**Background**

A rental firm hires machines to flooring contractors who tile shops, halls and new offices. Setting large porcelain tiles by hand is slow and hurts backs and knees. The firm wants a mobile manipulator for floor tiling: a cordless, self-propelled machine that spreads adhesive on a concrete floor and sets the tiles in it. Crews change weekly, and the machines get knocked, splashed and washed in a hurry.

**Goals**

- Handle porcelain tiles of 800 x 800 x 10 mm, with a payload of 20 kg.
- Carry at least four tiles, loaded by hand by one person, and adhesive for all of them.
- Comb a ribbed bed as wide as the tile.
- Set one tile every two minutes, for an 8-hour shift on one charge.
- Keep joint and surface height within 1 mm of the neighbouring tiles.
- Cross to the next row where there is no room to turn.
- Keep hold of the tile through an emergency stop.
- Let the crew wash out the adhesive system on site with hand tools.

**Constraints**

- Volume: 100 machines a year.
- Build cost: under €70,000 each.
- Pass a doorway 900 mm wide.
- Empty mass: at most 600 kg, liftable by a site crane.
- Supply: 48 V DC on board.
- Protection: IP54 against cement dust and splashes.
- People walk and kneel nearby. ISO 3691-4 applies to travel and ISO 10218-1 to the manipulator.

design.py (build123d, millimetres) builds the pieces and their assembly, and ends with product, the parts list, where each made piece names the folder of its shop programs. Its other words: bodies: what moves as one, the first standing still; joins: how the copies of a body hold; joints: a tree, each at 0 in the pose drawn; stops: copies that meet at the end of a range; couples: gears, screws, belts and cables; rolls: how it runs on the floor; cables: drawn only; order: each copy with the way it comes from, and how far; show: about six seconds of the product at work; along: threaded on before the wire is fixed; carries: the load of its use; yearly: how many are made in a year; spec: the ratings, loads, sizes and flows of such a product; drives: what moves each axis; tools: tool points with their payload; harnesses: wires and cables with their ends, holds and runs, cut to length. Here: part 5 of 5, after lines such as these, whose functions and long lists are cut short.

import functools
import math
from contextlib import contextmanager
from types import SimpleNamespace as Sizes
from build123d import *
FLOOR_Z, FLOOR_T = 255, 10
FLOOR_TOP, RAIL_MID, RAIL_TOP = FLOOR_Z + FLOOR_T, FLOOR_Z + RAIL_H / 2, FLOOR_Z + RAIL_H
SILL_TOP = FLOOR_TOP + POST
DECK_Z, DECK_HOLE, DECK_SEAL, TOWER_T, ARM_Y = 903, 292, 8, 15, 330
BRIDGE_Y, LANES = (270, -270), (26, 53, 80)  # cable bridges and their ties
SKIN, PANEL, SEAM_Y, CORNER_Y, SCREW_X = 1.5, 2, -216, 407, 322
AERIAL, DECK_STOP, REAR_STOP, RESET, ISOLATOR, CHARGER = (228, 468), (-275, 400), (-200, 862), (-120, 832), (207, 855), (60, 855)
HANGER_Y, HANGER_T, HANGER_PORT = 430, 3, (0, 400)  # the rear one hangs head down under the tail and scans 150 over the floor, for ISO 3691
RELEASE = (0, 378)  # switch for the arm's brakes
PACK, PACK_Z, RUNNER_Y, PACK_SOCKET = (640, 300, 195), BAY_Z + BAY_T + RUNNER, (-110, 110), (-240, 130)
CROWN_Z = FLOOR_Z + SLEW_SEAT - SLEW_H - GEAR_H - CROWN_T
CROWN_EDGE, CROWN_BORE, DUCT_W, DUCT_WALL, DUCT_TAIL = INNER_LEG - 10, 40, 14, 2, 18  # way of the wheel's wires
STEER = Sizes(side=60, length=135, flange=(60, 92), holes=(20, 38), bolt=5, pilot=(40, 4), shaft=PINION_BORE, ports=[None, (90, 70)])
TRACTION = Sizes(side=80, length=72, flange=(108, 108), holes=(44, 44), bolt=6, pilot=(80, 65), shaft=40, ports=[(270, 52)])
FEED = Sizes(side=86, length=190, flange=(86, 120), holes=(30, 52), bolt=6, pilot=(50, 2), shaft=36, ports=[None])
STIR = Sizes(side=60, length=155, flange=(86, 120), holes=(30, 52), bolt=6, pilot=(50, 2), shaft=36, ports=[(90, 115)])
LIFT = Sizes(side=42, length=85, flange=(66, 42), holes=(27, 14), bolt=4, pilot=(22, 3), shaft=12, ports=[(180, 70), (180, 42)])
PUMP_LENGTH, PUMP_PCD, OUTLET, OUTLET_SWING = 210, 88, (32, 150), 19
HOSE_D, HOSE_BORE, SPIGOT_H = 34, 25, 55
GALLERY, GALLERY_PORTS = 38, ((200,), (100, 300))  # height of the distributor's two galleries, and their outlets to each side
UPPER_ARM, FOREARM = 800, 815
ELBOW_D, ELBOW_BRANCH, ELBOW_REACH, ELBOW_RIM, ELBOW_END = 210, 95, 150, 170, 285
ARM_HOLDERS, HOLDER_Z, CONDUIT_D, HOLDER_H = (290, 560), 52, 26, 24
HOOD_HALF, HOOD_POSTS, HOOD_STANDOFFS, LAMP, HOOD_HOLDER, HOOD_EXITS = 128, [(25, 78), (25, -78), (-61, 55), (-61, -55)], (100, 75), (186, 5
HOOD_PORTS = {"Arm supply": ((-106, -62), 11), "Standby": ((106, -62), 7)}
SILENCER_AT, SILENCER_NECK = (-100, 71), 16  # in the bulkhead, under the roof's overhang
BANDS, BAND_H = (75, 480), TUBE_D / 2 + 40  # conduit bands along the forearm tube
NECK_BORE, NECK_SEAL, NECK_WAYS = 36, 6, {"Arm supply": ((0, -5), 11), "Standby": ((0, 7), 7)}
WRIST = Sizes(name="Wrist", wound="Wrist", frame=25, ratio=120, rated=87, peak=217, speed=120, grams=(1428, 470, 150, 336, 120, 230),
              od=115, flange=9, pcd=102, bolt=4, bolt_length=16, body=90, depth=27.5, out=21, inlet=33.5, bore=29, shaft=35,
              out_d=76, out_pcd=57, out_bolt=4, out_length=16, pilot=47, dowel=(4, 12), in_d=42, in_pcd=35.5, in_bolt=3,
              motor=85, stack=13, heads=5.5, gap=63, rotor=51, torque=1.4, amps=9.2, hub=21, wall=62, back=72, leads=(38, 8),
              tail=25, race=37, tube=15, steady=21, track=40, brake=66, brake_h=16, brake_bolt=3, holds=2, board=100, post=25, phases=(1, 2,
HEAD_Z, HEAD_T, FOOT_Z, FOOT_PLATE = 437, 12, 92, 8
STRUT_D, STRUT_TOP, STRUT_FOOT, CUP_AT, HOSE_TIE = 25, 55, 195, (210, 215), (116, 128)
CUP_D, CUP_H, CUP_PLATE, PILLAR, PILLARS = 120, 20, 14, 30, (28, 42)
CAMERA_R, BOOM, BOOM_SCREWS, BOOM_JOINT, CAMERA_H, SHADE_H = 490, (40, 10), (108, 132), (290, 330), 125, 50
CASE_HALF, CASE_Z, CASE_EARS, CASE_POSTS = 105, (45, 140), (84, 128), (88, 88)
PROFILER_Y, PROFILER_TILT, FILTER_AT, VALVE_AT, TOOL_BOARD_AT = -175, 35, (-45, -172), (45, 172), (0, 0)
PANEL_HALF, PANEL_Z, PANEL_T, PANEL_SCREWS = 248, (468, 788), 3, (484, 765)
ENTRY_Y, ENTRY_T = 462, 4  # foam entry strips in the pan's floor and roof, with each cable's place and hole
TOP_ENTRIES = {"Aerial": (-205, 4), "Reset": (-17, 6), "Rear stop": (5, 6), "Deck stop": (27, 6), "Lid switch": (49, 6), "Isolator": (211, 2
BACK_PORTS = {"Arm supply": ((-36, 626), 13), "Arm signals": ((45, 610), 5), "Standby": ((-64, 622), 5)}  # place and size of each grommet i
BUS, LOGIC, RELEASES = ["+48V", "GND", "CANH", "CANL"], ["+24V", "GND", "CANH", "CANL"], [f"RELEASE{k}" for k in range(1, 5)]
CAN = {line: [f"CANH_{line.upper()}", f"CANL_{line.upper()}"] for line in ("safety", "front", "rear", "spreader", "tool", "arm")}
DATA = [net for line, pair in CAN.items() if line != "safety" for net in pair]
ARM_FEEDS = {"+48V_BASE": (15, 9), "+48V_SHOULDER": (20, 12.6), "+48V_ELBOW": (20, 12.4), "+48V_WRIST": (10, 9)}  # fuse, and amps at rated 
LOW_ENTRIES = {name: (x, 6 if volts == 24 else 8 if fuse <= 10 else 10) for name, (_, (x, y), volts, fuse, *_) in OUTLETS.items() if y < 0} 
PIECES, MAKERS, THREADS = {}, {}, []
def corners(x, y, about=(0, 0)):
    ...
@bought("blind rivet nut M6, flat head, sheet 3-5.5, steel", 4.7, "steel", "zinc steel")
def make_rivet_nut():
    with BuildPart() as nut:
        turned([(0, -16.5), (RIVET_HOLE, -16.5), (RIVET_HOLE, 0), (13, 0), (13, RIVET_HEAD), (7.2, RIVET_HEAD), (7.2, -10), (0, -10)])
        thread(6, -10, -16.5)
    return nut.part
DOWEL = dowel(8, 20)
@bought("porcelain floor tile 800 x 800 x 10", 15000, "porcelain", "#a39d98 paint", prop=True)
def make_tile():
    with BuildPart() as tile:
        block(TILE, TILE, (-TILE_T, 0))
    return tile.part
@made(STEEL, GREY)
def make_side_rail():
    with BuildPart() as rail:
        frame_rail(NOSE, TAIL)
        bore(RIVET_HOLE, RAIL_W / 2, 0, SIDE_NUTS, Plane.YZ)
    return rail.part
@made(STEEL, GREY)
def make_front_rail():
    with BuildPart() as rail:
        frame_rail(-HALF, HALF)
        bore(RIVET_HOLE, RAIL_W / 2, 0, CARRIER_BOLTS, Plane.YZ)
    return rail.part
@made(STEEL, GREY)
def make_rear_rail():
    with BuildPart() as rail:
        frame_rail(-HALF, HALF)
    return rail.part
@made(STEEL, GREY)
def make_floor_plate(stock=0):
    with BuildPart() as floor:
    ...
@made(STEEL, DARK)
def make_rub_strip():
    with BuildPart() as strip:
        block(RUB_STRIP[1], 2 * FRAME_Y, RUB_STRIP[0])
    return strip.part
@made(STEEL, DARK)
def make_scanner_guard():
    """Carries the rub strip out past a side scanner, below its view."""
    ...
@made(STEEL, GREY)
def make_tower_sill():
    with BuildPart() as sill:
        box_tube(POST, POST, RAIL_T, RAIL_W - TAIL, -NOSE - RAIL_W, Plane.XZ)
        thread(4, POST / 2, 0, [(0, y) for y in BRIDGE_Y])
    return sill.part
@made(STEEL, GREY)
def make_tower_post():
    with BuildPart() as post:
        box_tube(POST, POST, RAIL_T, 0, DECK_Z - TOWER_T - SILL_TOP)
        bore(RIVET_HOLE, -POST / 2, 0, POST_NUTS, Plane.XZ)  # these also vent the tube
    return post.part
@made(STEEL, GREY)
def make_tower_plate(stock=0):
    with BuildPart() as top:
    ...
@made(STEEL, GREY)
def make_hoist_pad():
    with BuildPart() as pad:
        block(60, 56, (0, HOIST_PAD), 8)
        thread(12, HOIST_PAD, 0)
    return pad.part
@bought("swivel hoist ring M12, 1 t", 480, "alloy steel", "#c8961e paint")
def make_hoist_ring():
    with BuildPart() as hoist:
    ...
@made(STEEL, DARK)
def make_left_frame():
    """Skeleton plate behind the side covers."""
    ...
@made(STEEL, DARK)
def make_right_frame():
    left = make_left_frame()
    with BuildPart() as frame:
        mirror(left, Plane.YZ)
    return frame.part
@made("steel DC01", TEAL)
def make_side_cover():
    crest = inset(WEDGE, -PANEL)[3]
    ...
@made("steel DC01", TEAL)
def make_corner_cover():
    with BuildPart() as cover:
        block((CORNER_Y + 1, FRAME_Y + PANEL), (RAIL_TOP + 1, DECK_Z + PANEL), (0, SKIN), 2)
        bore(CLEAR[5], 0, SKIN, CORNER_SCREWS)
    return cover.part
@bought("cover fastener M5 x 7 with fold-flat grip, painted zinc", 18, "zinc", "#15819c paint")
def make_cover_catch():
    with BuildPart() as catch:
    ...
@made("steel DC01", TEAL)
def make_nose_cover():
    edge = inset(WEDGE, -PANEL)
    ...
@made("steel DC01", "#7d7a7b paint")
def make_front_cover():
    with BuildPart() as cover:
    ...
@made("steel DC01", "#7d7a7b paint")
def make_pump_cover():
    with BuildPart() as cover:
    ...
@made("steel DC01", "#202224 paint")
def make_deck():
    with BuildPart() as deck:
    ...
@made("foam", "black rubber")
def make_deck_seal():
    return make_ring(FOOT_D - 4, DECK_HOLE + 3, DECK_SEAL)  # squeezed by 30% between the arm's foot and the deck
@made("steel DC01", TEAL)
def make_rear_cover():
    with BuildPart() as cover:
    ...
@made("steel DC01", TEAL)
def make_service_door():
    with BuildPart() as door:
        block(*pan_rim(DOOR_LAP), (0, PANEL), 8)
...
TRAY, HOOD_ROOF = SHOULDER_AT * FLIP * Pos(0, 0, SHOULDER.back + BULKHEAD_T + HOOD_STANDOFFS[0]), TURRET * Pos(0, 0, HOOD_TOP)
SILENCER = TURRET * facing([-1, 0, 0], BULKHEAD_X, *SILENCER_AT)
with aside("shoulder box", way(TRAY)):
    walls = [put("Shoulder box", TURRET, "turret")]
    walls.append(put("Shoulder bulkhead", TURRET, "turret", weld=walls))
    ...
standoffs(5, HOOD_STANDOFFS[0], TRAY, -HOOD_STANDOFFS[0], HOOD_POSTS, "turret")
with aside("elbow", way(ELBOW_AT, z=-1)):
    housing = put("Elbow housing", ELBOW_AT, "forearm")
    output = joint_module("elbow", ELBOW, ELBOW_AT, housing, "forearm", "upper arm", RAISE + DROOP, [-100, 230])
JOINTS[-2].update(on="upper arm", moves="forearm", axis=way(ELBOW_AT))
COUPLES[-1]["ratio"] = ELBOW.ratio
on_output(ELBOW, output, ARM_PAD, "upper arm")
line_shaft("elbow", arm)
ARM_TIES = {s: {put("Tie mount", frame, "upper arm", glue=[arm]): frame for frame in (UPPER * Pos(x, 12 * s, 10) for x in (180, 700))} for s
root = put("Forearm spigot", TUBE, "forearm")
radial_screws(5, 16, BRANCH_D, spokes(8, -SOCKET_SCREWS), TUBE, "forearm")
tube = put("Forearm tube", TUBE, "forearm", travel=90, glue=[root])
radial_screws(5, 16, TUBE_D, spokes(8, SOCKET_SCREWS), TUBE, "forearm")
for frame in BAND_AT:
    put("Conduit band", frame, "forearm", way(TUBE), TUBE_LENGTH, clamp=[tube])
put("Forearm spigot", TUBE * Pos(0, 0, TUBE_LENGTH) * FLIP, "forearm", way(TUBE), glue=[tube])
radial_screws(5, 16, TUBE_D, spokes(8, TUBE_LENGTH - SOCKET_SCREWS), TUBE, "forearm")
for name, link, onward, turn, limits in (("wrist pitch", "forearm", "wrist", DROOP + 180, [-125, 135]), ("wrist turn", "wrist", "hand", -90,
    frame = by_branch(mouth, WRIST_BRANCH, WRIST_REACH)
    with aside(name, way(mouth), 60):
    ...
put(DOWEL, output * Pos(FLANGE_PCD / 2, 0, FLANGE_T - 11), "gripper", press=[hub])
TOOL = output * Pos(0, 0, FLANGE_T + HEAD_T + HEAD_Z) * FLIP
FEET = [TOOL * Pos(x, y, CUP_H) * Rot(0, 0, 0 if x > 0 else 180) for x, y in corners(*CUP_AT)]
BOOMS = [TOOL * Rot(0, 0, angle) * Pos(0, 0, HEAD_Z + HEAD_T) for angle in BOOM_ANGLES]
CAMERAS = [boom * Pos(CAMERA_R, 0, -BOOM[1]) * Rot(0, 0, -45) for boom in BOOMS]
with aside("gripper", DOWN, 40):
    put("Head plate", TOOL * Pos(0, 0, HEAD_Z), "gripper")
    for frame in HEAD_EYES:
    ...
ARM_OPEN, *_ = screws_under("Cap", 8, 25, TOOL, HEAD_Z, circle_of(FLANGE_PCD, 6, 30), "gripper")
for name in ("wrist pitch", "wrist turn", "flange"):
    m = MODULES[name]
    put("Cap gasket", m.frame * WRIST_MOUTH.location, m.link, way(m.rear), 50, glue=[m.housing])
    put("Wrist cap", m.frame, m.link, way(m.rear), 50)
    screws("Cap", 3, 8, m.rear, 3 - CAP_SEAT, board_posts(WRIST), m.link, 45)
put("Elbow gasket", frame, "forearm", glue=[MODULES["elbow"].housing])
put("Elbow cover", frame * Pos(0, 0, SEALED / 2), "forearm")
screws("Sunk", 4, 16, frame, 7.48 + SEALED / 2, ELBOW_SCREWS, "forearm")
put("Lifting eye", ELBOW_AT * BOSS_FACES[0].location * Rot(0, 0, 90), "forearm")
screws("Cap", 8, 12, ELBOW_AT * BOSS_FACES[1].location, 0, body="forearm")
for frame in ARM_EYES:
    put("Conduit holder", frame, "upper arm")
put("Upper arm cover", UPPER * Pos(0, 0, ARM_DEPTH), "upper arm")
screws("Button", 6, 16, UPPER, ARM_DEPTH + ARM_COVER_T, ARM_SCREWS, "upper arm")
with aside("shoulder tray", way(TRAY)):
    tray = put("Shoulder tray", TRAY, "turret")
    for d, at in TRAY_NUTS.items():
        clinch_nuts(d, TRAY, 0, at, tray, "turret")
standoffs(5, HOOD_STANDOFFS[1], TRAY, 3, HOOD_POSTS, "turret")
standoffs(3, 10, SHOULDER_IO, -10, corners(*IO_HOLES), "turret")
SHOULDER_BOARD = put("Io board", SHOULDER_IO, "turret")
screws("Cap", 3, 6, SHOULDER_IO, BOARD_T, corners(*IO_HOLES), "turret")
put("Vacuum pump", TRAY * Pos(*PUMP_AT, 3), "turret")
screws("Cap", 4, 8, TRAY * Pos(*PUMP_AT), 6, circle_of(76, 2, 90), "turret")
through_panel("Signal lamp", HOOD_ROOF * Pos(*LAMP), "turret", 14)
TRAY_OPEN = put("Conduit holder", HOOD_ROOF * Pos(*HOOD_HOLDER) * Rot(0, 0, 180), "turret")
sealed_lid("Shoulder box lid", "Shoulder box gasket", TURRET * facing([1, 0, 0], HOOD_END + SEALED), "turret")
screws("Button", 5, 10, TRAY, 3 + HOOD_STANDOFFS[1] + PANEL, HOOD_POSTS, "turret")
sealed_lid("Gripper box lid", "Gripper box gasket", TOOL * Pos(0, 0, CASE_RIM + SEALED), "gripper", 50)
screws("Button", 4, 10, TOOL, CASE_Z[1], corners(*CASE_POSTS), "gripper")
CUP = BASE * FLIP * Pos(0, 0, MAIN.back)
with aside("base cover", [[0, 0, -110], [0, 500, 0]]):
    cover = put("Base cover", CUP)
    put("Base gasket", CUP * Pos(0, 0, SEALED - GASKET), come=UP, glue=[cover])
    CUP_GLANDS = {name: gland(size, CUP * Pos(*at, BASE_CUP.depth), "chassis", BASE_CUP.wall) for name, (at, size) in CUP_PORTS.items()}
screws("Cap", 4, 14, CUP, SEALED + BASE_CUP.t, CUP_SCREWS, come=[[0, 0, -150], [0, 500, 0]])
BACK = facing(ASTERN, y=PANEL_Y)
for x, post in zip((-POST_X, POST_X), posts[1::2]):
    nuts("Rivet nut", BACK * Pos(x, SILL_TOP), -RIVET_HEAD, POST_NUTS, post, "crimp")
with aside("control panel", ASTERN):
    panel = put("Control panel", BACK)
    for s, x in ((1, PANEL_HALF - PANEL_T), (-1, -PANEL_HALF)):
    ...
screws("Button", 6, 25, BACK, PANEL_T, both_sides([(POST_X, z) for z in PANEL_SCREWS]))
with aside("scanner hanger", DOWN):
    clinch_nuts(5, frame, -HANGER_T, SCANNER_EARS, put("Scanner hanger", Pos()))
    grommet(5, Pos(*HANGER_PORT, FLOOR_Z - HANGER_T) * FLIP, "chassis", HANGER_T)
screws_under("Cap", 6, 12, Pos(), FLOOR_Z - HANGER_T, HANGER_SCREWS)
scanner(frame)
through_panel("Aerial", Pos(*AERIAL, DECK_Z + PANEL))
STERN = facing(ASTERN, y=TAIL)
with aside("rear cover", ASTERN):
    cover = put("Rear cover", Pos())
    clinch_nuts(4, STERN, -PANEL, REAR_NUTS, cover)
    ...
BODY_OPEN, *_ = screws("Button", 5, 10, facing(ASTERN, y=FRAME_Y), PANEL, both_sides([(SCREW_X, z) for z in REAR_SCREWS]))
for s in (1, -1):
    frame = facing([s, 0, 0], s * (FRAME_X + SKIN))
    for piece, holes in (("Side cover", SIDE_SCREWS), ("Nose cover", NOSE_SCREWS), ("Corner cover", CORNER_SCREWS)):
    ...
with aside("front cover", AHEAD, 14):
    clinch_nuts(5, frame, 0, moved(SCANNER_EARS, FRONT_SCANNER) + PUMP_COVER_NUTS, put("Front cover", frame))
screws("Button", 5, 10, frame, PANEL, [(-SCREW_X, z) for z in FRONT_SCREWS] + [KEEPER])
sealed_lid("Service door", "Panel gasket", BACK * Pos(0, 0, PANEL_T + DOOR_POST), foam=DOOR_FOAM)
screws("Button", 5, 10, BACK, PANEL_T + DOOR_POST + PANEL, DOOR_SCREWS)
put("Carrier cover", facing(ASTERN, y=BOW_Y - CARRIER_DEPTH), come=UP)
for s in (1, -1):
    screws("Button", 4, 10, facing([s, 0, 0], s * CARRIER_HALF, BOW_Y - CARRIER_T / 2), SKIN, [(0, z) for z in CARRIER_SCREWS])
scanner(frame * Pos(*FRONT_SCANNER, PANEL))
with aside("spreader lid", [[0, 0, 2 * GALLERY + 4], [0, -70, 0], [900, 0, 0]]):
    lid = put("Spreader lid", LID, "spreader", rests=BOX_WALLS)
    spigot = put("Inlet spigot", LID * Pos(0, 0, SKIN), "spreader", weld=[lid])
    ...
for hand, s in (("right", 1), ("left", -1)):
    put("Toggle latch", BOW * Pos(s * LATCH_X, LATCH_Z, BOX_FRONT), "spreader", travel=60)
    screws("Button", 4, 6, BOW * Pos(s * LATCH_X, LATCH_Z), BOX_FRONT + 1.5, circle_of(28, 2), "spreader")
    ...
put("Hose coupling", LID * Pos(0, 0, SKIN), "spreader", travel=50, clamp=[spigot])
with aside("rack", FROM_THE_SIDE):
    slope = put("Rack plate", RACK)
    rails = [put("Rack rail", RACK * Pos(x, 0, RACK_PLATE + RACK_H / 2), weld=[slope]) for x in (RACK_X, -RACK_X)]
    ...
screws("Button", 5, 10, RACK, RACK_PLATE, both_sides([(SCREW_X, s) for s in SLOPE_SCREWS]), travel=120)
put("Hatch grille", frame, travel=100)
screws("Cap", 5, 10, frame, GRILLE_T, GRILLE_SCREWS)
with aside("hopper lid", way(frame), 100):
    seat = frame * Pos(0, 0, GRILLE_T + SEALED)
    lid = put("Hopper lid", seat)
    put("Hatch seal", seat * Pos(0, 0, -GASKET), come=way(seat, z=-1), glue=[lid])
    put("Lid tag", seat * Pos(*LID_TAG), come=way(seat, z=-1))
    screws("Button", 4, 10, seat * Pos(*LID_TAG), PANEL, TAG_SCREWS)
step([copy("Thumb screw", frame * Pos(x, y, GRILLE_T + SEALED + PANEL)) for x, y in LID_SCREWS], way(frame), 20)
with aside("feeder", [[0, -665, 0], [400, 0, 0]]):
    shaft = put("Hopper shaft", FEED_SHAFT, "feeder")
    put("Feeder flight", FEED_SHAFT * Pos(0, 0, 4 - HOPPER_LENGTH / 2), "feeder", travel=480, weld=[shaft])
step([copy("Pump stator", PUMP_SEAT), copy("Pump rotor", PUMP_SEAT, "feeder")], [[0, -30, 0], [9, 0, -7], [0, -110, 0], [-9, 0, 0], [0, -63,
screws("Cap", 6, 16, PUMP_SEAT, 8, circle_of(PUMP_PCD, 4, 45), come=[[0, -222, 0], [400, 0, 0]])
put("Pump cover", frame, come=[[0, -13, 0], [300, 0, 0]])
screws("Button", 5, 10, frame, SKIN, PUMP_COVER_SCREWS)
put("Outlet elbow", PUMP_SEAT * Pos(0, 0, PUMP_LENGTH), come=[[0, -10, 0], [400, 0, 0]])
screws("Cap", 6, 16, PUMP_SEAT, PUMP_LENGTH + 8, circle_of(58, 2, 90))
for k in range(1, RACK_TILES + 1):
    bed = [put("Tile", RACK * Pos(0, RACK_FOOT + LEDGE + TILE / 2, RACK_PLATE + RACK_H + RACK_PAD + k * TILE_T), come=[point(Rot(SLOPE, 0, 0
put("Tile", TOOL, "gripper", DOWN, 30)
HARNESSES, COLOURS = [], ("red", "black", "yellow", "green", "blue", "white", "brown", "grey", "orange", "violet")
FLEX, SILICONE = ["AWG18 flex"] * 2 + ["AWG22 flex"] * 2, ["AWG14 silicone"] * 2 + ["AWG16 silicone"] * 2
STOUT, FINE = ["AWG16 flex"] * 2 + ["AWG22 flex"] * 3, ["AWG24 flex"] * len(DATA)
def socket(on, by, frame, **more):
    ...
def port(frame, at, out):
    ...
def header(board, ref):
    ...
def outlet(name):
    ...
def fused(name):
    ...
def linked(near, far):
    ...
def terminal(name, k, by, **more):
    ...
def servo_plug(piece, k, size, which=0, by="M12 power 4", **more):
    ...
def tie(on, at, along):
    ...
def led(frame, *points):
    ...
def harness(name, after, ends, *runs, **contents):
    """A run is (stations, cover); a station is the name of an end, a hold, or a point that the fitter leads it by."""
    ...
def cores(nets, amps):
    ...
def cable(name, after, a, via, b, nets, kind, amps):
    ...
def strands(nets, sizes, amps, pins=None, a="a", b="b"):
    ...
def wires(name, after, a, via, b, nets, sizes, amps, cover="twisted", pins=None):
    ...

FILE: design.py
def hose(a="a", b="b"):
    return {"kind": "PU hose 6x4", "d": 6, "from": a, "to": b}


def entry(name):
    """The way out of the control panel's pan."""
    (x, _), z, s = (TOP_ENTRIES[name], PANEL_Z[1], 1) if name in TOP_ENTRIES else (LOW_ENTRIES[name], PANEL_Z[0], -1)
    return [[-x, ENTRY_Y, z + s * rise] for rise in (-7, 8)]


def through_wall(at, s):
    """The way out of the gripper box, by a grommet in its front (-1) or rear (1) wall."""
    return led(TOOL, *((at[0], s * (CASE_HALF + out), at[1]) for out in (-8, 6)))


# Supply and stop circuit
HEAVY, SENSOR, THREADED = ["25 mm2 silicone"] * 2, "4x0.25 twisted pair robot cable", {"fitted_in_place": True}
switch = STERN * Pos(*ISOLATOR, -30)
wires("Battery", BODY_OPEN, socket("Battery-1", "SB175", Pos(*PACK_SOCKET, PACK_Z + PACK[2] + 15)),
      [[-240, 140, 375], [-232, 195, 425], [-175, 218, 490], tie(POST_TIE, point(POST_MOUNT, z=15), UP), [-200, 290, 670], [-272, 400, 740], [-278, 440, 815]],
      socket("Isolator-1", "ferrule", switch * Pos(23, 0) * Rot(0, 90, 0), pitch=11), ["BAT+", "BAT-"], HEAVY, 72, "braid")
wires("Isolator", BODY_OPEN, terminal("Contactor", 1, "ferrule", pitch=10), entry("Isolator"), socket("Isolator-1", "ferrule", switch * Pos(0, -23) * Rot(90, 0, 0), pitch=10), ["MAIN+", "GND"], HEAVY, 72, None)
wires("Charging", BODY_OPEN, socket("Isolator-1", "ferrule", switch * Pos(-23, 0) * Rot(0, -90, 0), pitch=10), [],
      socket("Charging socket-1", "ferrule", STERN * Pos(*CHARGER, -30) * Pos(23, 0) * Rot(0, 90, 0), pitch=10), ["BAT+", "BAT-"], HEAVY, 32, None)
studs = {ref: header(PANEL_BOARD, ref) | {"by": "ring M5", "mm2": 25, "out": out, "row": ASTERN} for ref, out in (("J1", [-1, 0, 0]), ("J20", UP))}  # tubular lugs 25-5
harness("Drive supply", BODY_OPEN, {"a": terminal("Contactor", 0, "ferrule", pitch=10), **studs}, *((["a", ref], None) for ref in studs),
        wires=[[net, f"a.{2 - k}", f"{ref}.1", f"{HEAVY[0]} {COLOURS[k]}", 66] for k, (net, ref) in enumerate(zip(BUS, studs))])
wires("Converter", BODY_OPEN, terminal("Contactor", 4, "pluggable 5.08 2"), [[-180, 435, 770], [-138, 418, 775]], terminal("Converter", 1, "pluggable 5.08 2"), ["TAP+", "GND"], FLEX, 3)
wires("Logic supply", BODY_OPEN, terminal("Converter", 0, "pluggable 5.08 2"), [[-88, 440, 605]], header(PANEL_BOARD, "J2"), LOGIC[:2], FLEX, 5)
wires("Contactor coil", BODY_OPEN, terminal("Safety relay", 3, "pluggable 3.81 6"), [[-70, 462, 622], [-150, 460, 615]], terminal("Contactor", 3, "pluggable 3.81 6"),
      ["COIL1+", "COIL1-", "COIL2+", "COIL2-", "MIRROR_OUT", "MIRROR_BACK"], FLEX[2:] * 3, 0.4, "sleeve")
wires("Brake chopper", BODY_OPEN, outlet("Brake chopper"), [[155, 455, 600], [185, 435, 625]], terminal("Brake chopper", 0, "ferrule", pitch=8), fused("Brake chopper")[:2], SILICONE, 4, None)
wires("Chopper input", BODY_OPEN, terminal("Safety relay", 5, "pluggable 3.81 2"), [[40, 436, 600], [75, 436, 600], [130, 462, 620], [195, 455, 632]], terminal("Brake chopper", 1, "pluggable 3.81 2"), ["RUN+", "RUN-"], FLEX[2:], 0.05)
for name, via, amps in (("Computer", [[120, 438, 600]], 1.7), ("Safety relay", [[0, 435, 595]], 1.2), ("Tilt sensor", [[-130, 445, 555], [-185, 445, 540]], 0.05)):
    wires(name, BODY_OPEN, outlet(name), via, terminal(name, 0, f"pluggable 3.81 {len(fused(name))}", keyed="coding pin"), fused(name), FLEX[2:] * 3, amps)
wires("Computer data", BODY_OPEN, header(PANEL_BOARD, "J21"), [[90, 438, 600]], terminal("Computer", 2, "pluggable 3.81 10"), DATA, FINE, 0.05)
wires("Standby tap", BODY_OPEN, terminal("Contactor", 2, "pluggable 5.08 2", keyed="coding pin"), [[-160, 462, 770], [-148, 462, 720], [-125, 445, 640], [-100, 452, 575]], header(PANEL_BOARD, "J24"),
      ["STANDBY", "GND"], FLEX, 4.1)
cable("Brake release", BODY_OPEN, header(PANEL_BOARD, "J9") | THREADED, entry("release"), socket("Release switch-1", "M12 5", STERN * Pos(*RELEASE, -40) * FLIP, exit=UP, keyed="printed label"),
      ["RELEASE", *RELEASES], "5x0.25 cable", 1.1)
SWITCHES = (("Deck stop", "Stop button", 0, 45, 2, [1, 0, 0], [[-80, 435, 825]]), ("Rear stop", "Stop button", 1, 45, 4, [-1, 0, 0], [[40, 435, 855]]),
            ("Reset", "Reset button", 0, 30, 1, [-1, 0, 0], [[35, 450, 826]]),
            ("Lid switch", "Lid switch", 0, 18, 6, ASTERN, [[-80, 458, 818], [-145, 430, 848], tie(SWITCH_TIE, point(SWITCH_MOUNT, z=8), AHEAD)]))
for k, (name, piece, which, depth, port_no, leaves, via) in enumerate(SWITCHES):
    button = socket(f"{piece}-{which + 1}", "M12 4", PLACES[piece][which] * Pos(0, 0, -depth) * FLIP, exit=leaves, keyed="printed label")
    cable(name, BODY_OPEN, terminal("Safety relay", port_no, "pluggable 3.81 4", keyed="coding pin", **THREADED), [*entry(name), *via], button, [f"BUTTON{k + 1}_{pole}" for pole in range(1, 5)], "4x0.34 cable", 0.05)
harness("Aerial", BODY_OPEN, {"a": terminal("Computer", 1, "SMA", **THREADED), "b": socket("Aerial-1", "SMA", Pos(*AERIAL, DECK_Z + PANEL - 18) * FLIP)}, (["a", *entry("Aerial"), "b"], None),
        cables=[{"kind": "coax", "d": 2.8, "from": "a", "to": "b"}])

# Running gear, adhesive system, lifts and scanners
lane = lambda name, x: [*entry(name), [x, 420, 350], *(tie(f"Cable bridge-{k + 1}", [x, y, SILL_TOP + 7], AHEAD) for k, y in enumerate(BRIDGE_Y))]
for k, (station, frame) in enumerate(STATIONS.items()):
    s, name = (-1) ** k, station.capitalize()
    via, leaves = ([*lane(station, LANES[1] * s), [LANES[1] * s, -325, 380]], [-s, 0, 0]) if k < 2 else ([*entry(station), [130 * s, 430, 428]], ASTERN)
    cable(f"{name} steering", BODY_OPEN, outlet(station), via, servo_plug("Steering servo", k, STEER, exit=leaves), fused(station), "4x1 robot cable", 7)
    # Tied on both sides of the steering joint; between the ties the wires lie loose, and twist singly
    mount, seat = SERVO_TIES[station]
    upper, lower = tie(mount, point(seat, z=8), DOWN), tie(f"Cable duct-{k + 1}", point(frame, CROWN_EDGE - 12, 0, CROWN_Z + 5), way(frame, -1, 0, 0))
    ends = {"a": servo_plug("Steering servo", k, STEER, 1, exit=way(frame, 1, 0, 0), **THREADED), "b": servo_plug("Wheel servo", k, TRACTION)}
    harness(f"{name} wheel", mount, ends, (["a", *led(frame, (-22, 50, 340), (-35, 22, 357)), upper], "sleeve"),
            ([upper, *led(frame, (-4, 0, 270), (0, 0, 240), (-25, 0, CROWN_Z + 7)), lower], None), ([lower, "b"], "sleeve"), wires=strands(fused(station), STOUT, 7))
wires("Feed motor", BODY_OPEN, outlet("feeder"), [*entry("feeder"), [150, 445, 410]], servo_plug("Feed motor", 0, FEED, by="M23 4", exit=[-1, 0, 0]), fused("feeder"), SILICONE, 16, "braid")
cable("Agitator", BODY_OPEN, outlet("agitator"), [*entry("agitator"), [25, 420, 428]], servo_plug("Agitator motor", 0, STIR, exit=ASTERN), fused("agitator"), "4x1 robot cable", 5)
for k, (hand, s) in enumerate((("right", 1), ("left", -1))):
    name, x = hand.capitalize(), LANES[0] * s
    cable(f"{name} lift", BODY_OPEN, outlet(f"{hand} lift"), [*lane(f"{hand} lift", x), [x, -375, 270], [x, -440, 222], [x, -500, 255]], servo_plug("Lift servo", k, LIFT), fused(f"{hand} lift"), "4x1 robot cable", 2.2)
    cable(f"{name} receiver", BODY_OPEN, servo_plug("Lift servo", k, LIFT, 1, "M8 4"), led(BOW, (72 * s, 235, 48), (68 * s, 170, 85), (80 * s, 185, 125)),
          socket(f"Laser receiver-{k + 1}", "M8 4", port(PLACES["Laser receiver"][k], (-38 * s, -25, 22), (-s, 0, 0))), fused(f"{hand} lift"), SENSOR, 0.1)
for k, (name, via, leaves) in enumerate((("rear scanner", [[-110, 455, 390], [-45, 435, 320], [*HANGER_PORT, FLOOR_TOP + 10], [*HANGER_PORT, FLOOR_Z - 12]], {"exit": UP}),
                                         ("right scanner", [[200, 462, 440], [305, 415, 435]], {"exit": ASTERN}), ("left scanner", [[-200, 450, 410], [-300, 410, 385]], {"exit": ASTERN}),
                                         ("front scanner", [*lane("front scanner", -LANES[2])[2:], [-100, -335, 360]], {}))):
    plug = socket(f"Scanner-{k + 1}", "M8 4", PLACES["Scanner"][k] * Pos(0, 0, -10) * FLIP, keyed="printed label", **leaves)
    cable(name.capitalize(), BODY_OPEN, outlet(name), [*entry(name), *via], plug, fused(name), SENSOR, 0.2)

# Arm
base, shoulder, elbow, *wrists = MODULES.values()
WRIST_BUS, LATER = BUS + RELEASES[:1], {"after": BODY_OPEN}
PANEL_END = THREADED | LATER


def over(m, ref, toward=(0, 0)):
    """Crown of the loop from one of a driver's sockets."""
    (x, y), _ = driver_port(m.size, ref)
    return point(m.rear, (x + toward[0]) / 2, (y + toward[1]) / 2, m.size.back + m.size.post + (42 if m.size is WRIST or ref == "J5" else 57))


def through_shaft(m):
    return led(m.rear, (0, 0, m.size.back + m.size.post + 15), (0, 0, -m.size.out - 14))


def into_base(name):
    """The way from the distribution board through the pan's back and the floor of the base cover."""
    (x, z), _ = BACK_PORTS[name]
    return [point(BACK, x, z - 30, 72), BACK_GLANDS[name] | LATER, CUP_GLANDS[name] | LATER]


def into_box(name):
    """The way up the base's shaft, through the neck seal and into the shoulder box."""
    ((u, v), _), ((y, z), _) = NECK_WAYS[name], HOOD_PORTS[name]
    return [*led(NECK, *((u, v, rise) for rise in (-215, -140, -70, -4, NECK_SEAL + 4))), *led(TURRET, (u, 0.28 * y, -110), (u - 8, 0.7 * y, -108), (u, 1.02 * y, z - 16)), HOOD_GLANDS[name]]


def along_arm(side):
    ties = [tie(name, point(frame, z=10), way(frame, 1, 0, 0)) for name, frame in ARM_TIES[side].items()]
    return [*through_shaft(shoulder), point(UPPER, 55, 8 * side, 55), *ties, point(UPPER, UPPER_ARM - 45, 8 * side, 50), *through_shaft(elbow)[::-1]]


def from_branch(m):
    return [*led(m.rear, (62, -6, 88), (47, -10, 104)), over(m, "J1", (50, -4))]


for name, m in MODULES.items():
    j, flat = m.size, driver_outline(m.size)[1]
    past, winding = max(j.leads[0], flat + 5), Pos(min(j.leads[0], j.motor / 2 - 4), 0, j.inlet + 4 + j.stack + j.heads) * Rot(0, 0, 90)
    wires(f"{name.capitalize()} motor", m.board, socket(m.stator, "lead", m.rear * winding, pitch=2.5), [point(m.rear, past, 3, j.back + j.post), over(m, "J4", (past, 0))],
          header(m.board, "J4") | THREADED, "UVW", ["AWG18 PTFE" if j is WRIST else "AWG14 PTFE"] * 3, 6 if j is WRIST else 15, None, j.phases)
    wires(f"{name.capitalize()} brake", m.board, socket(m.brake, "lead", m.rear * Rot(0, 0, -16) * Pos(j.brake / 2 - 3, 0, j.back + j.brake_h) * Rot(0, 0, 90), pitch=1.5),
          [point(m.rear, flat + 3, -8, j.back + j.post), point(m.rear, flat, -4, j.back + j.post + 24)], header(m.board, "J5"), ["+48V_BRAKE", "BRAKE"], ["AWG24 PTFE"] * 2, 0.35, None)
# The power wires lie loose in the shafts, and twist singly
to_base, to_shoulder, to_elbow = into_base("Arm supply"), into_box("Arm supply"), along_arm(-1)
pairs = zip(ARM_FEEDS.items(), (("base", 3, 14), ("shoulder", 3, 14), ("elbow", 3, 14), ("elbow", 1, 16)), ("red", "orange", "brown", "violet"))
harness("Arm supply", ARM_OPEN, {"a": header(PANEL_BOARD, "J22") | PANEL_END, **{name: header(MODULES[name].board, "J1") | THREADED for name in ("base", "shoulder", "elbow")}},
        (["a", *to_base], "sleeve"), ([to_base[-1], "base"], None), ([to_base[-1], *to_shoulder], None), ([to_shoulder[-1], over(shoulder, "J1", (55, -90)), "shoulder"], None),
        ([to_shoulder[-1], point(TRAY, 10, -45, -12), *to_elbow[:4]], None), (to_elbow[3:5], "ties"), ([*to_elbow[4:], over(elbow, "J1"), "elbow"], None),
        wires=[wire for k, ((net, (_, amps)), (end, pin, gauge), colour) in enumerate(pairs, 1)
               for wire in ([f"{net}>{'+48V' if pin == 3 else 'ONWARD'}", f"a.{k}", f"{end}.{pin}", f"AWG{gauge} silicone {colour}", amps], ["GND", f"a.{k + 4}", f"{end}.{pin + 1}", f"AWG{gauge} silicone black", amps])])
wires("Arm signals", ARM_OPEN, header(PANEL_BOARD, "J23") | PANEL_END, into_base("Arm signals"), header(base.board, "J2"), linked(CAN["arm"], BUS[2:]) + RELEASES, FINE, 1.1)
wires("Upper arm", ARM_OPEN, header(shoulder.board, "J6"), [over(shoulder, "J6"), *along_arm(1), over(elbow, "J2")], header(elbow.board, "J2") | THREADED,
      BUS[2:] + linked(RELEASES[1:3], RELEASES), FINE, 1.1)
wires("Forearm", ARM_OPEN, header(elbow.board, "J3") | THREADED, [over(elbow, "J3", (80, -20)), *led(elbow.rear, (78, -12, 135), (120, 0, ELBOW_BRANCH)), *from_branch(wrists[0])], header(wrists[0].board, "J1"),
      linked(["ONWARD", *BUS[1:], RELEASES[1]], WRIST_BUS), STOUT, 9)
for name, near, far, amps in zip(("Wrist pitch shaft", "Wrist turn shaft"), wrists, wrists[1:], (8.6, 5.5)):
    wires(name, ARM_OPEN, header(near.board, "J2") | THREADED, [over(near, "J2"), *through_shaft(near), *from_branch(far)], header(far.board, "J1"), WRIST_BUS, STOUT, amps, None)
# The signals from the base's driver to the shoulder's pass the base's shaft with the standby wires
to_base, to_shoulder, fork = into_base("Standby"), into_box("Standby"), {"at": point(CUP, 0, -11, 72), "along": UP}
harness("Standby", ARM_OPEN, {"a": header(PANEL_BOARD, "J25") | PANEL_END, "b": header(SHOULDER_BOARD, "J1") | THREADED | {"after": TRAY_OPEN},
                              "base": header(base.board, "J6"), "shoulder": header(shoulder.board, "J2") | THREADED},
        (["a", *to_base, fork], "twisted"), (["base", over(base, "J6", (0, -11)), fork], "twisted"), ([fork, *to_shoulder], "twisted"),
        ([to_shoulder[-1], over(shoulder, "J2", (0, 90)), "shoulder"], "twisted"), ([to_shoulder[-1], *led(TRAY, (58, 50, -10), (40, 5, 58)), "b"], "twisted"),
        wires=strands(linked(["STANDBY", "GND", *CAN["tool"]], BUS), FLEX, 3) + strands(BUS[2:] + linked(RELEASES[1:], RELEASES), FINE, 1.1, a="base", b="shoulder"))
pump = TRAY * Pos(*PUMP_AT, 3)
wires("Vacuum pump", TRAY_OPEN, socket("Vacuum pump-1", "lead", port(pump, (0, 32.5, 55), (0, 1, 0)), pitch=2), led(TRAY, (-50, 58, 55)), header(SHOULDER_BOARD, "J3"), ["+24V", "OUT1"], FLEX[2:], 0.75)
harness("Exhaust", ARM_OPEN, {"a": socket("Vacuum pump-1", "fitting", port(pump, (0, 0, EXHAUST_Z), (0, -1, 0)), after=TRAY_OPEN),
                              "b": socket("Silencer-1", "fitting", SILENCER * Pos(0, 0, -SILENCER_NECK) * FLIP)},
        (["a", *led(TURRET, (163, -70, 75), (135, -102, 75)), "b"], None), cables=[hose()])
wires("Lamp", TRAY_OPEN, socket("Signal lamp-1", "JST XH 2", HOOD_ROOF * Pos(*LAMP, -16) * FLIP), led(TRAY, (-25, 62, 55)), header(SHOULDER_BOARD, "J6"), ["+24V", "OUT4"], FLEX[2:], 0.1)

# Conduit from the shoulder box to the gripper, with the gripper's cable and the vacuum hose.
eye = lambda piece, k, height: {"by": f"{piece}-{k + 1}", "at": point(PLACES[piece][k], z=height), "along": way(PLACES[piece][k], 1, 0, 0)}
rear_eye, front_eye, low_eye, high_eye, box_eye = (eye("Conduit holder", k, HOLDER_H) for k in range(5))
high_band, low_band = (eye("Conduit band", k, BAND_H) for k in range(2))
vessel, valve = TOOL * Pos(*FILTER_AT, FOOT_Z + 15), TOOL * Pos(*VALVE_AT, FOOT_Z)
out_of_box = [led(HOOD_ROOF, (*at, -6), (*at, 6)) for at in HOOD_EXITS]
harness("Conduit", TRAY_OPEN, {"a": header(SHOULDER_BOARD, "J2") | THREADED, "b": header(TOOL_BOARD, "J1") | THREADED, "pump": socket("Vacuum pump-1", "fitting", port(pump, (0, 0, INTAKE_Z), (0, -1, 0))),
                               "filter": socket("Vacuum filter-1", "fitting", vessel * Pos(0, 0, 107))},
        (["a", *led(TURRET, (212, -8, 8), (200, -42, 55)), *out_of_box[1], box_eye], None), (["pump", *out_of_box[0], box_eye], None),
        ([box_eye, *led(TURRET, (10, -40, 150), (-60, -50, 280), (-110, 30, 330), (-145, 40, 220), (-142, -100, 170)), low_eye, high_eye, *led(TURRET, (-110, -680, 420), (-10, -620, 420), (50, -640, 250)), high_band,
          point(TURRET, 75, -880, -130), low_band, *led(TURRET, (75, -1190, -400), (20, -1180, -490), (-90, -1210, -512)), rear_eye], "conduit 19"),
        ([rear_eye, front_eye], "conduit 19"), ([front_eye, *led(TOOL, (-5, -135, 330), (-4, -142, 160)), *through_wall(BUS_ENTRY, -1)[::-1], "b"], None), ([front_eye, point(TOOL, -25, -140, 340), "filter"], None),
        cables=[{"kind": "4x0.75 robot cable", "from": "a", "to": "b", "cores": cores(BUS, 2)}, hose("pump", "filter")])

# Gripper
on_foot = lambda sx, sy: tie(HOSE_TIES[sx, sy], point(TOOL, HOSE_TIE[0] * sx, HOSE_TIE[1] * sy, FOOT_Z + FOOT_PLATE + 9), [0, -sy, 0])
harness("Manifold hose", ARM_OPEN, {"a": socket("Vacuum filter-1", "fitting", port(vessel, (-27, 0, 0), (-1, 0, 0))), "b": socket("Vent valve-1", "fitting", valve * Pos(-20, 0, 28))},
        (["a", on_foot(-1, -1), *led(TOOL, (-116, 80, 125), (-30, 160, 165)), "b"], None), cables=[hose()])

for k, (frame, (sx, sy)) in enumerate(zip(FEET, corners(1, 1))):
    ends = {"a": socket("Vent valve-1", "fitting", port(valve, (28 * sx, 6 * sy, 19), (sx, 0, 0))), "b": socket(f"Hose elbow-{k + 1}", "fitting", port(frame, (-22, 0, CUP_PLATE + 14), (-1, 0, 0)))}
    via = led(TOOL, (125 * sx, 200, 80)) if sy > 0 else [on_foot(sx, 1), *led(TOOL, (120 * sx, 20, 60), (125 * sx, -120, 42), (135 * sx, -185, 46))]
    harness(f"Cup hose {k + 1}", ARM_OPEN, ends, (["a", *via, "b"], None), cables=[hose()])
    x, z = VIBRATOR_PORT
    cable(f"Vibrator {k + 1}", ARM_OPEN, socket(f"Vibrator-{k + 1}", "lead", port(frame, (48, 0, CUP_PLATE + 12), (1, 0, 0))),
          [*led(TOOL, (285 * sx, 180 * sy, 50), (200 * sx, 128 * sy, 85)), tie(f"Foot plate-{k // 2 + 1}", point(TOOL, 130 * sx, 128 * sy, FOOT_Z - 3), [-sx, 0, 0]),
           point(TOOL, 88 * sx, 134 * sy, 74), *through_wall((x * sx, z), sy)[::-1], point(TOOL, 62 * sx, 55 * sy, 92)],
          header(TOOL_BOARD, f"J{k + 3}") | THREADED, ["+24V", f"OUT{k + 1}"], "2x0.25 cable", 0.5)
for k, (hand, s) in enumerate((("Right", 1), ("Left", -1))):
    boom = BOOMS[k]
    near, far = (tie(f"{piece} boom-{k + 1}", point(boom, r, 0, z - 5), way(boom, 1, 0, 0)) for piece, r, z in (("Inner", 220, 0), ("Outer", 365, -BOOM[1])))
    ends = {"a": header(TOOL_BOARD, f"J{7 + k}") | THREADED, "b": header(TOOL_BOARD, f"J{10 - k}") | THREADED, "camera": socket(f"Camera-{k + 1}", "M8 4", CAMERAS[k] * CAMERA_PORT.location),
            "laser": socket(f"Height laser-{k + 1}", "lead", port(PLACES["Height laser"][k], (-21, 0, 19), (-1, 0, 0)))}
    rises = [([end, *through_wall((x * s, z), -1), *led(TOOL, (x * s, -134, 150), ((x + 12) * s, -110, 380)), near], None) for end, (x, z) in (("a", CAMERA_ENTRY), ("b", LASER_ENTRY))]
    harness(f"{hand} boom", ARM_OPEN, ends, *rises, ([near, far], None), ([far, point(CAMERAS[k], -100, 40, -90), "camera"], None), ([far, "laser"], None),
            cables=[{"kind": SENSOR, "from": a, "to": b, "cores": cores(LOGIC, 0.25)} for a, b in (("a", "camera"), ("b", "laser"))])
cable("Profiler", ARM_OPEN, header(TOOL_BOARD, "J11") | THREADED, [*through_wall(PROFILER_ENTRY, -1), *led(TOOL, (24, -140, 150), (80, -180, 310))],
      socket("Profiler-1", "M8 4", port(PLACES["Profiler"][0], (42, 0, -15), (1, 0, 0)), exit=DOWN), LOGIC, SENSOR, 0.2)
cable("Vent valve", ARM_OPEN, socket("Vent valve-1", "lead", port(valve, (0, -12, 35), (0, -1, 0))), through_wall(VALVE_ENTRY, 1)[::-1], header(TOOL_BOARD, "J12") | THREADED,
      ["+24V", "OUT5", "VACUUM", "GND"], SENSOR, 0.15)


def copies(piece):
    THREADS.clear()
    shape = MAKERS[piece]()
    if THREADS and "grams" in PIECES[piece]:
        PIECES[piece]["threads"] = list(THREADS)
    return [place * shape for place in PLACES[piece]]


if __name__ == "__main__":
    assembly = Compound(children=[
        *copies("Floor plate"),  # Floor plate
        *copies("Tower sill"),  # Tower sill
        *copies("Side rail"),  # Side rail
        *copies("Front rail"),  # Front rail
        *copies("Rear rail"),  # Rear rail
        *copies("Tower post"),  # Tower post
        *copies("Tower plate"),  # Tower plate
        *copies("Right frame"),  # Right frame
        *copies("Left frame"),  # Left frame
        *copies("Hoist pad"),  # Hoist pad
        *copies("Rub strip"),  # Rub strip
        *copies("Scanner guard"),  # Scanner guard
        *copies("Slewing outer ring"),  # Slewing outer ring
        *copies("Slewing inner ring"),  # Slewing inner ring
        *copies("Cap screw M5x16"),  # Cap screw M5x16
        *copies("Steering gear"),  # Steering gear
        *copies("Dowel 5x16"),  # Dowel 5x16
        *copies("Pinion guard"),  # Pinion guard
        *copies("Cap screw M4x20"),  # Cap screw M4x20
        *copies("Fork crown"),  # Fork crown
        *copies("Inner leg"),  # Inner leg
        *copies("Cable duct"),  # Cable duct
        *copies("Button screw M4x10"),  # Button screw M4x10
        *copies("Cap screw M5x40"),  # Cap screw M5x40
        *copies("Wheel servo"),  # Wheel servo
        *copies("Wheel servo flange"),  # Wheel servo flange
        *copies("Cap screw M6x16"),  # Cap screw M6x16
        *copies("Wheel"),  # Wheel
        *copies("Stub axle"),  # Stub axle
        *copies("Cap screw M6x25"),  # Cap screw M6x25
        *copies("Bearing 20x47 inner ring"),  # Bearing 20x47 inner ring
        *copies("Bearing 20x47 outer ring"),  # Bearing 20x47 outer ring
        *copies("Outer leg"),  # Outer leg
        *copies("Cap screw M6x30"),  # Cap screw M6x30
        *copies("Steering servo"),  # Steering servo
        *copies("Steering servo shaft"),  # Steering servo shaft
        *copies("Pinion key"),  # Pinion key
        *copies("Steering pinion"),  # Steering pinion
        *copies("Set screw"),  # Set screw
        *copies("Tie mount"),  # Tie mount
        *copies("Hoist ring"),  # Hoist ring
        *copies("Battery tray"),  # Battery tray
        *copies("Battery runner"),  # Battery runner
        *copies("Button screw M4x8"),  # Button screw M4x8
        *copies("Cap screw M6x12"),  # Cap screw M6x12
        *copies("Battery"),  # Battery
        *copies("Button screw M8x20"),  # Button screw M8x20
        *copies("Rivet nut"),  # Rivet nut
        *copies("Battery cover"),  # Battery cover
        *copies("Cover knob"),  # Cover knob
        *copies("Button screw M5x10"),  # Button screw M5x10
        *copies("Button screw M6x25"),  # Button screw M6x25
        *copies("Cable bridge"),  # Cable bridge
        *copies("Hopper back"),  # Hopper back
        *copies("Hopper trough"),  # Hopper trough
        *copies("Hopper front"),  # Hopper front
        *copies("Hopper web"),  # Hopper web
        *copies("Drain pipe"),  # Drain pipe
        *copies("Motor pad"),  # Motor pad
        *copies("Pump pad"),  # Pump pad
        *copies("Bearing pad"),  # Bearing pad
        *copies("Hopper roof"),  # Hopper roof
        *copies("Hopper neck"),  # Hopper neck
        *copies("Hatch frame"),  # Hatch frame
        *copies("Neck collar"),  # Neck collar
        *copies("Cap screw M8x12"),  # Cap screw M8x12
        *copies("Drain plug"),  # Drain plug
        *copies("Agitator paddle"),  # Agitator paddle
        *copies("Agitator shaft"),  # Agitator shaft
        *copies("Feed motor"),  # Feed motor
        *copies("Feed motor output"),  # Feed motor output
        *copies("Agitator motor"),  # Agitator motor
        *copies("Agitator motor output"),  # Agitator motor output
        *copies("Agitator bearing"),  # Agitator bearing
        *copies("Agitator bearing ring"),  # Agitator bearing ring
        *copies("Carrier plate"),  # Carrier plate
        *copies("Guide rail"),  # Guide rail
        *copies("Guide carriage"),  # Guide carriage
        *copies("Cap screw M4x16"),  # Cap screw M4x16
        *copies("Cap screw M6x10"),  # Cap screw M6x10
        *copies("Lift slide"),  # Lift slide
        *copies("Nut block"),  # Nut block
        *copies("Cap screw M5x20"),  # Cap screw M5x20
        *copies("Lift nut"),  # Lift nut
        *copies("Cap screw M4x12"),  # Cap screw M4x12
        *copies("Cap screw M4x14"),  # Cap screw M4x14
        *copies("Lift motor block"),  # Lift motor block
        *copies("Lift servo"),  # Lift servo
        *copies("Lift spindle"),  # Lift spindle
        *copies("Spreader beam"),  # Spreader beam
        *copies("Beam pad"),  # Beam pad
        *copies("Receiver post"),  # Receiver post
        *copies("Spreader back"),  # Spreader back
        *copies("Spreader end"),  # Spreader end
        *copies("Spreader front"),  # Spreader front
        *copies("Spreader wiper"),  # Spreader wiper
        *copies("Comb"),  # Comb
        *copies("Button screw M4x6"),  # Button screw M4x6
        *copies("Flushing nipple"),  # Flushing nipple
        *copies("Deck"),  # Deck
        *copies("Stop button"),  # Stop button
        *copies("Panel nut"),  # Panel nut
        *copies("Lid switch"),  # Lid switch
        *copies("Dowel 8x20"),  # Dowel 8x20
        *copies("Pedestal"),  # Pedestal
        *copies("Main stator"),  # Main stator
        *copies("Wave spring 52"),  # Wave spring 52
        *copies("Main reducer"),  # Main reducer
        *copies("Main reducer output"),  # Main reducer output
        *copies("Main wave generator"),  # Main wave generator
        *copies("Main rotor shaft"),  # Main rotor shaft
        *copies("Cap screw M4x35"),  # Cap screw M4x35
        *copies("Main rotor"),  # Main rotor
        *copies("Bearing 40x52 inner ring"),  # Bearing 40x52 inner ring
        *copies("Bearing 40x52 outer ring"),  # Bearing 40x52 outer ring
        *copies("Bearing 25x32 inner ring"),  # Bearing 25x32 inner ring
        *copies("Bearing 25x32 outer ring"),  # Bearing 25x32 outer ring
        *copies("Brake key"),  # Brake key
        *copies("Cap screw M8x30"),  # Cap screw M8x30
        *copies("Medium brake"),  # Medium brake
        *copies("Medium brake disc"),  # Medium brake disc
        *copies("Cap screw M4x30"),  # Cap screw M4x30
        *copies("Large motor encoder ring"),  # Large motor encoder ring
        *copies("Standoff M3x35"),  # Standoff M3x35
        *copies("Large driver"),  # Large driver
        *copies("Cap screw M3x6"),  # Cap screw M3x6
        *copies("Turn hub"),  # Turn hub
        *copies("Cap screw M10x25"),  # Cap screw M10x25
        *copies("Main cable tube"),  # Main cable tube
        *copies("Large output encoder ring"),  # Large output encoder ring
        *copies("Cap screw M12x30"),  # Cap screw M12x30
        *copies("Deck seal"),  # Deck seal
        *copies("Shoulder housing"),  # Shoulder housing
        *copies("Neck seal"),  # Neck seal
        *copies("Sunk screw M8x25"),  # Sunk screw M8x25
        *copies("Shoulder reducer"),  # Shoulder reducer
        *copies("Shoulder reducer output"),  # Shoulder reducer output
        *copies("Shoulder wave generator"),  # Shoulder wave generator
        *copies("Shoulder rotor shaft"),  # Shoulder rotor shaft
        *copies("Large brake"),  # Large brake
        *copies("Large brake disc"),  # Large brake disc
        *copies("Upper arm"),  # Upper arm
        *copies("Shoulder cable tube"),  # Shoulder cable tube
        *copies("Shoulder box"),  # Shoulder box
        *copies("Shoulder bulkhead"),  # Shoulder bulkhead
        *copies("Shoulder box top"),  # Shoulder box top
        *copies("Shoulder box cheek"),  # Shoulder box cheek
        *copies("Clinch nut M5"),  # Clinch nut M5
        *copies("Grommet 7x2"),  # Grommet 7x2
        *copies("Grommet 11x3"),  # Grommet 11x3
        *copies("Grommet 7x3"),  # Grommet 7x3
        *copies("Standoff M5x100"),  # Standoff M5x100
        *copies("Elbow housing"),  # Elbow housing
        *copies("Elbow stator"),  # Elbow stator
        *copies("Elbow reducer"),  # Elbow reducer
        *copies("Elbow reducer output"),  # Elbow reducer output
        *copies("Elbow wave generator"),  # Elbow wave generator
        *copies("Elbow rotor shaft"),  # Elbow rotor shaft
        *copies("Elbow rotor"),  # Elbow rotor
        *copies("Cap screw M8x22"),  # Cap screw M8x22
        *copies("Elbow cable tube"),  # Elbow cable tube
        *copies("Forearm spigot"),  # Forearm spigot
        *copies("Sunk screw M5x16"),  # Sunk screw M5x16
        *copies("Forearm tube"),  # Forearm tube
        *copies("Conduit band"),  # Conduit band
        *copies("Wrist housing"),  # Wrist housing
        *copies("Wrist stator"),  # Wrist stator
        *copies("Wave spring 37"),  # Wave spring 37
        *copies("Wrist reducer"),  # Wrist reducer
        *copies("Wrist reducer output"),  # Wrist reducer output
        *copies("Wrist wave generator"),  # Wrist wave generator
        *copies("Dowel 4x12"),  # Dowel 4x12
        *copies("Wrist rotor shaft"),  # Wrist rotor shaft
        *copies("Cap screw M3x25"),  # Cap screw M3x25
        *copies("Wrist rotor"),  # Wrist rotor
        *copies("Bearing 25x37 inner ring"),  # Bearing 25x37 inner ring
        *copies("Bearing 25x37 outer ring"),  # Bearing 25x37 outer ring
        *copies("Bearing 15x21 inner ring"),  # Bearing 15x21 inner ring
        *copies("Bearing 15x21 outer ring"),  # Bearing 15x21 outer ring
        *copies("Small brake"),  # Small brake
        *copies("Small brake disc"),  # Small brake disc
        *copies("Cap screw M3x20"),  # Cap screw M3x20
        *copies("Small motor encoder ring"),  # Small motor encoder ring
        *copies("Standoff M3x25"),  # Standoff M3x25
        *copies("Small driver"),  # Small driver
        *copies("Standoff M3x50"),  # Standoff M3x50
        *copies("Joint band"),  # Joint band
        *copies("Wrist hub"),  # Wrist hub
        *copies("Wrist cable tube"),  # Wrist cable tube
        *copies("Small output encoder ring"),  # Small output encoder ring
        *copies("Tool flange"),  # Tool flange
        *copies("Head plate"),  # Head plate
        *copies("Conduit holder"),  # Conduit holder
        *copies("Strut"),  # Strut
        *copies("Cap screw M6x22"),  # Cap screw M6x22
        *copies("Foot plate"),  # Foot plate
        *copies("Cap screw M6x18"),  # Cap screw M6x18
        *copies("Cup plate"),  # Cup plate
        *copies("Hose elbow"),  # Hose elbow
        *copies("Vibrator"),  # Vibrator
        *copies("Cup pillar"),  # Cup pillar
        *copies("Vibration mount"),  # Vibration mount
        *copies("Cap screw M5x45"),  # Cap screw M5x45
        *copies("Suction cup"),  # Suction cup
        *copies("Button screw M5x16"),  # Button screw M5x16
        *copies("Gripper box"),  # Gripper box
        *copies("Clinch nut M3"),  # Clinch nut M3
        *copies("Clinch nut M4"),  # Clinch nut M4
        *copies("Gripper box front"),  # Gripper box front
        *copies("Gripper shelf"),  # Gripper shelf
        *copies("Grommet 5x2"),  # Grommet 5x2
        *copies("Vacuum filter"),  # Vacuum filter
        *copies("Gripper box back"),  # Gripper box back
        *copies("Vent valve"),  # Vent valve
        *copies("Standoff M3x10"),  # Standoff M3x10
        *copies("Io board"),  # Io board
        *copies("Standoff M4x91"),  # Standoff M4x91
        *copies("Profiler bracket"),  # Profiler bracket
        *copies("Button screw M5x12"),  # Button screw M5x12
        *copies("Profiler"),  # Profiler
        *copies("Inner boom"),  # Inner boom
        *copies("Cap screw M6x20"),  # Cap screw M6x20
        *copies("Outer boom"),  # Outer boom
        *copies("Camera hood"),  # Camera hood
        *copies("Camera"),  # Camera
        *copies("Laser bracket"),  # Laser bracket
        *copies("Cap screw M4x22"),  # Cap screw M4x22
        *copies("Height laser"),  # Height laser
        *copies("Cap screw M8x25"),  # Cap screw M8x25
        *copies("Cap gasket"),  # Cap gasket
        *copies("Wrist cap"),  # Wrist cap
        *copies("Cap screw M3x8"),  # Cap screw M3x8
        *copies("Elbow gasket"),  # Elbow gasket
        *copies("Elbow cover"),  # Elbow cover
        *copies("Sunk screw M4x16"),  # Sunk screw M4x16
        *copies("Lifting eye"),  # Lifting eye
        *copies("Upper arm cover"),  # Upper arm cover
        *copies("Button screw M6x16"),  # Button screw M6x16
        *copies("Shoulder tray"),  # Shoulder tray
        *copies("Standoff M5x75"),  # Standoff M5x75
        *copies("Vacuum pump"),  # Vacuum pump
        *copies("Cap screw M4x8"),  # Cap screw M4x8
        *copies("Silencer"),  # Silencer
        *copies("Signal lamp"),  # Signal lamp
        *copies("Shoulder box lid"),  # Shoulder box lid
        *copies("Shoulder box gasket"),  # Shoulder box gasket
        *copies("Gripper box lid"),  # Gripper box lid
        *copies("Gripper box gasket"),  # Gripper box gasket
        *copies("Base cover"),  # Base cover
        *copies("Base gasket"),  # Base gasket
        *copies("Grommet 13x3"),  # Grommet 13x3
        *copies("Grommet 5x3"),  # Grommet 5x3
        *copies("Control panel"),  # Control panel
        *copies("Panel end"),  # Panel end
        *copies("Lower entry strip"),  # Lower entry strip
        *copies("Upper entry strip"),  # Upper entry strip
        *copies("Distribution board"),  # Distribution board
        *copies("Computer"),  # Computer
        *copies("Safety relay"),  # Safety relay
        *copies("Converter"),  # Converter
        *copies("Contactor"),  # Contactor
        *copies("Brake chopper"),  # Brake chopper
        *copies("Tilt sensor"),  # Tilt sensor
        *copies("Scanner hanger"),  # Scanner hanger
        *copies("Scanner"),  # Scanner
        *copies("Aerial"),  # Aerial
        *copies("Rear cover"),  # Rear cover
        *copies("Reset button"),  # Reset button
        *copies("Release switch"),  # Release switch
        *copies("Isolator"),  # Isolator
        *copies("Charging socket"),  # Charging socket
        *copies("Side cover"),  # Side cover
        *copies("Nose cover"),  # Nose cover
        *copies("Corner cover"),  # Corner cover
        *copies("Cover catch"),  # Cover catch
        *copies("Front cover"),  # Front cover
        *copies("Service door"),  # Service door
        *copies("Panel gasket"),  # Panel gasket
        *copies("Carrier cover"),  # Carrier cover
        *copies("Spreader lid"),  # Spreader lid
        *copies("Inlet spigot"),  # Inlet spigot
        *copies("Lid handle"),  # Lid handle
        *copies("Distributor"),  # Distributor
        *copies("Distributor shelf"),  # Distributor shelf
        *copies("Toggle latch"),  # Toggle latch
        *copies("Receiver shoe"),  # Receiver shoe
        *copies("Laser receiver"),  # Laser receiver
        *copies("Cap screw M4x10"),  # Cap screw M4x10
        *copies("Short thumb screw"),  # Short thumb screw
        *copies("Hose coupling"),  # Hose coupling
        *copies("Rack plate"),  # Rack plate
        *copies("Rack rail"),  # Rack rail
        *copies("Rack side stop"),  # Rack side stop
        *copies("Rack stop"),  # Rack stop
        *copies("Rack pad"),  # Rack pad
        *copies("Tile ledge"),  # Tile ledge
        *copies("Button screw M6x20"),  # Button screw M6x20
        *copies("Hatch grille"),  # Hatch grille
        *copies("Cap screw M5x10"),  # Cap screw M5x10
        *copies("Hopper lid"),  # Hopper lid
        *copies("Hatch seal"),  # Hatch seal
        *copies("Lid tag"),  # Lid tag
        *copies("Thumb screw"),  # Thumb screw
        *copies("Hopper shaft"),  # Hopper shaft
        *copies("Feeder flight"),  # Feeder flight
        *copies("Pump stator"),  # Pump stator
        *copies("Pump rotor"),  # Pump rotor
        *copies("Pump cover"),  # Pump cover
        *copies("Outlet elbow"),  # Outlet elbow
        *copies("Tile"),  # Tile
    ])

HOSE_TAIL = PUMP_SEAT * Pos(0, 0, PUMP_LENGTH) * OUTLET_RUN.offset(OUTLET[1]).location
CARRYING, OVER_RACK, ON_RACK, SIGHTING, LAYING = (dict(zip(MODULES, angles)) for angles in (
    (-2, 26, -9, -17, 0, -2), (0.6, 60, -42.8, -51.9, 5.5, -1.1), (1.8, 58.9, -55, -38.4, 6.2, -0.1), (25, 10, 0, -10, 0, 25), (-2.3, -11.3, 4.9, 6.4, 0, -2.3)))

product = {
    "name": "P900 floor tile paving robot",
    "yearly": 100,
    "pieces": PIECES,
    "bodies": BODIES,
    "joins": JOINS,
    "joints": JOINTS,
    "stops": STOPS,
    "couples": COUPLES,
    "drives": DRIVES,
    "tools": [{"on": "Head plate-1", "at": point(TOOL), "payload_kg": 20}],
    "rolls": {"along": ASTERN, "wheels": [[f"{station} wheel", f"Wheel-{k + 1}"] for k, station in enumerate(STATIONS)]},
    "harnesses": HARNESSES,
    "cables": [{"d": HOSE_D, "finish": "#8d8a8c plastic", "through": [
        ["chassis", point(HOSE_TAIL), way(HOSE_TAIL)],
        ["spreader", point(LID, z=SKIN + SPIGOT_H), DOWN]]}],
    "order": STEPS[0],
    "carries": [{"on": ["Rack pad-1", "Rack pad-2"], "newtons": 1000}],
    "spec": {"grams": 473000, "volts": 48, "run_hours": 8, "ip": 54,
             "flows": [{"of": "tile adhesive", "bar": 0, "in": point(LID, z=SKIN + SPIGOT_H - 2), "out": point(LID, GALLERY_PORTS[1][1], 0, 1 - GALLERY), "bore": 12}]},
    "show": [
        {"move": {"roll": 400, "feeder": 1080, "agitator": 180, **CARRYING}, "seconds": 1.2},  # backs away and combs a bed
        {"move": OVER_RACK, "seconds": 1.4},
        {"move": ON_RACK, "seconds": 0.4},  # reaches for the top tile
        {"move": OVER_RACK, "seconds": 0.4},
        {"move": CARRYING, "seconds": 1.4},
        {"move": SIGHTING, "seconds": 1.1},  # the cameras find the laid row's edge
        {"move": LAYING, "seconds": 1.1},
        {"move": {"lift": 30, **{f"{station} steering": 90 for station in STATIONS}, **SIGHTING}, "seconds": 1.5}],  # ready to cross to the next row
}
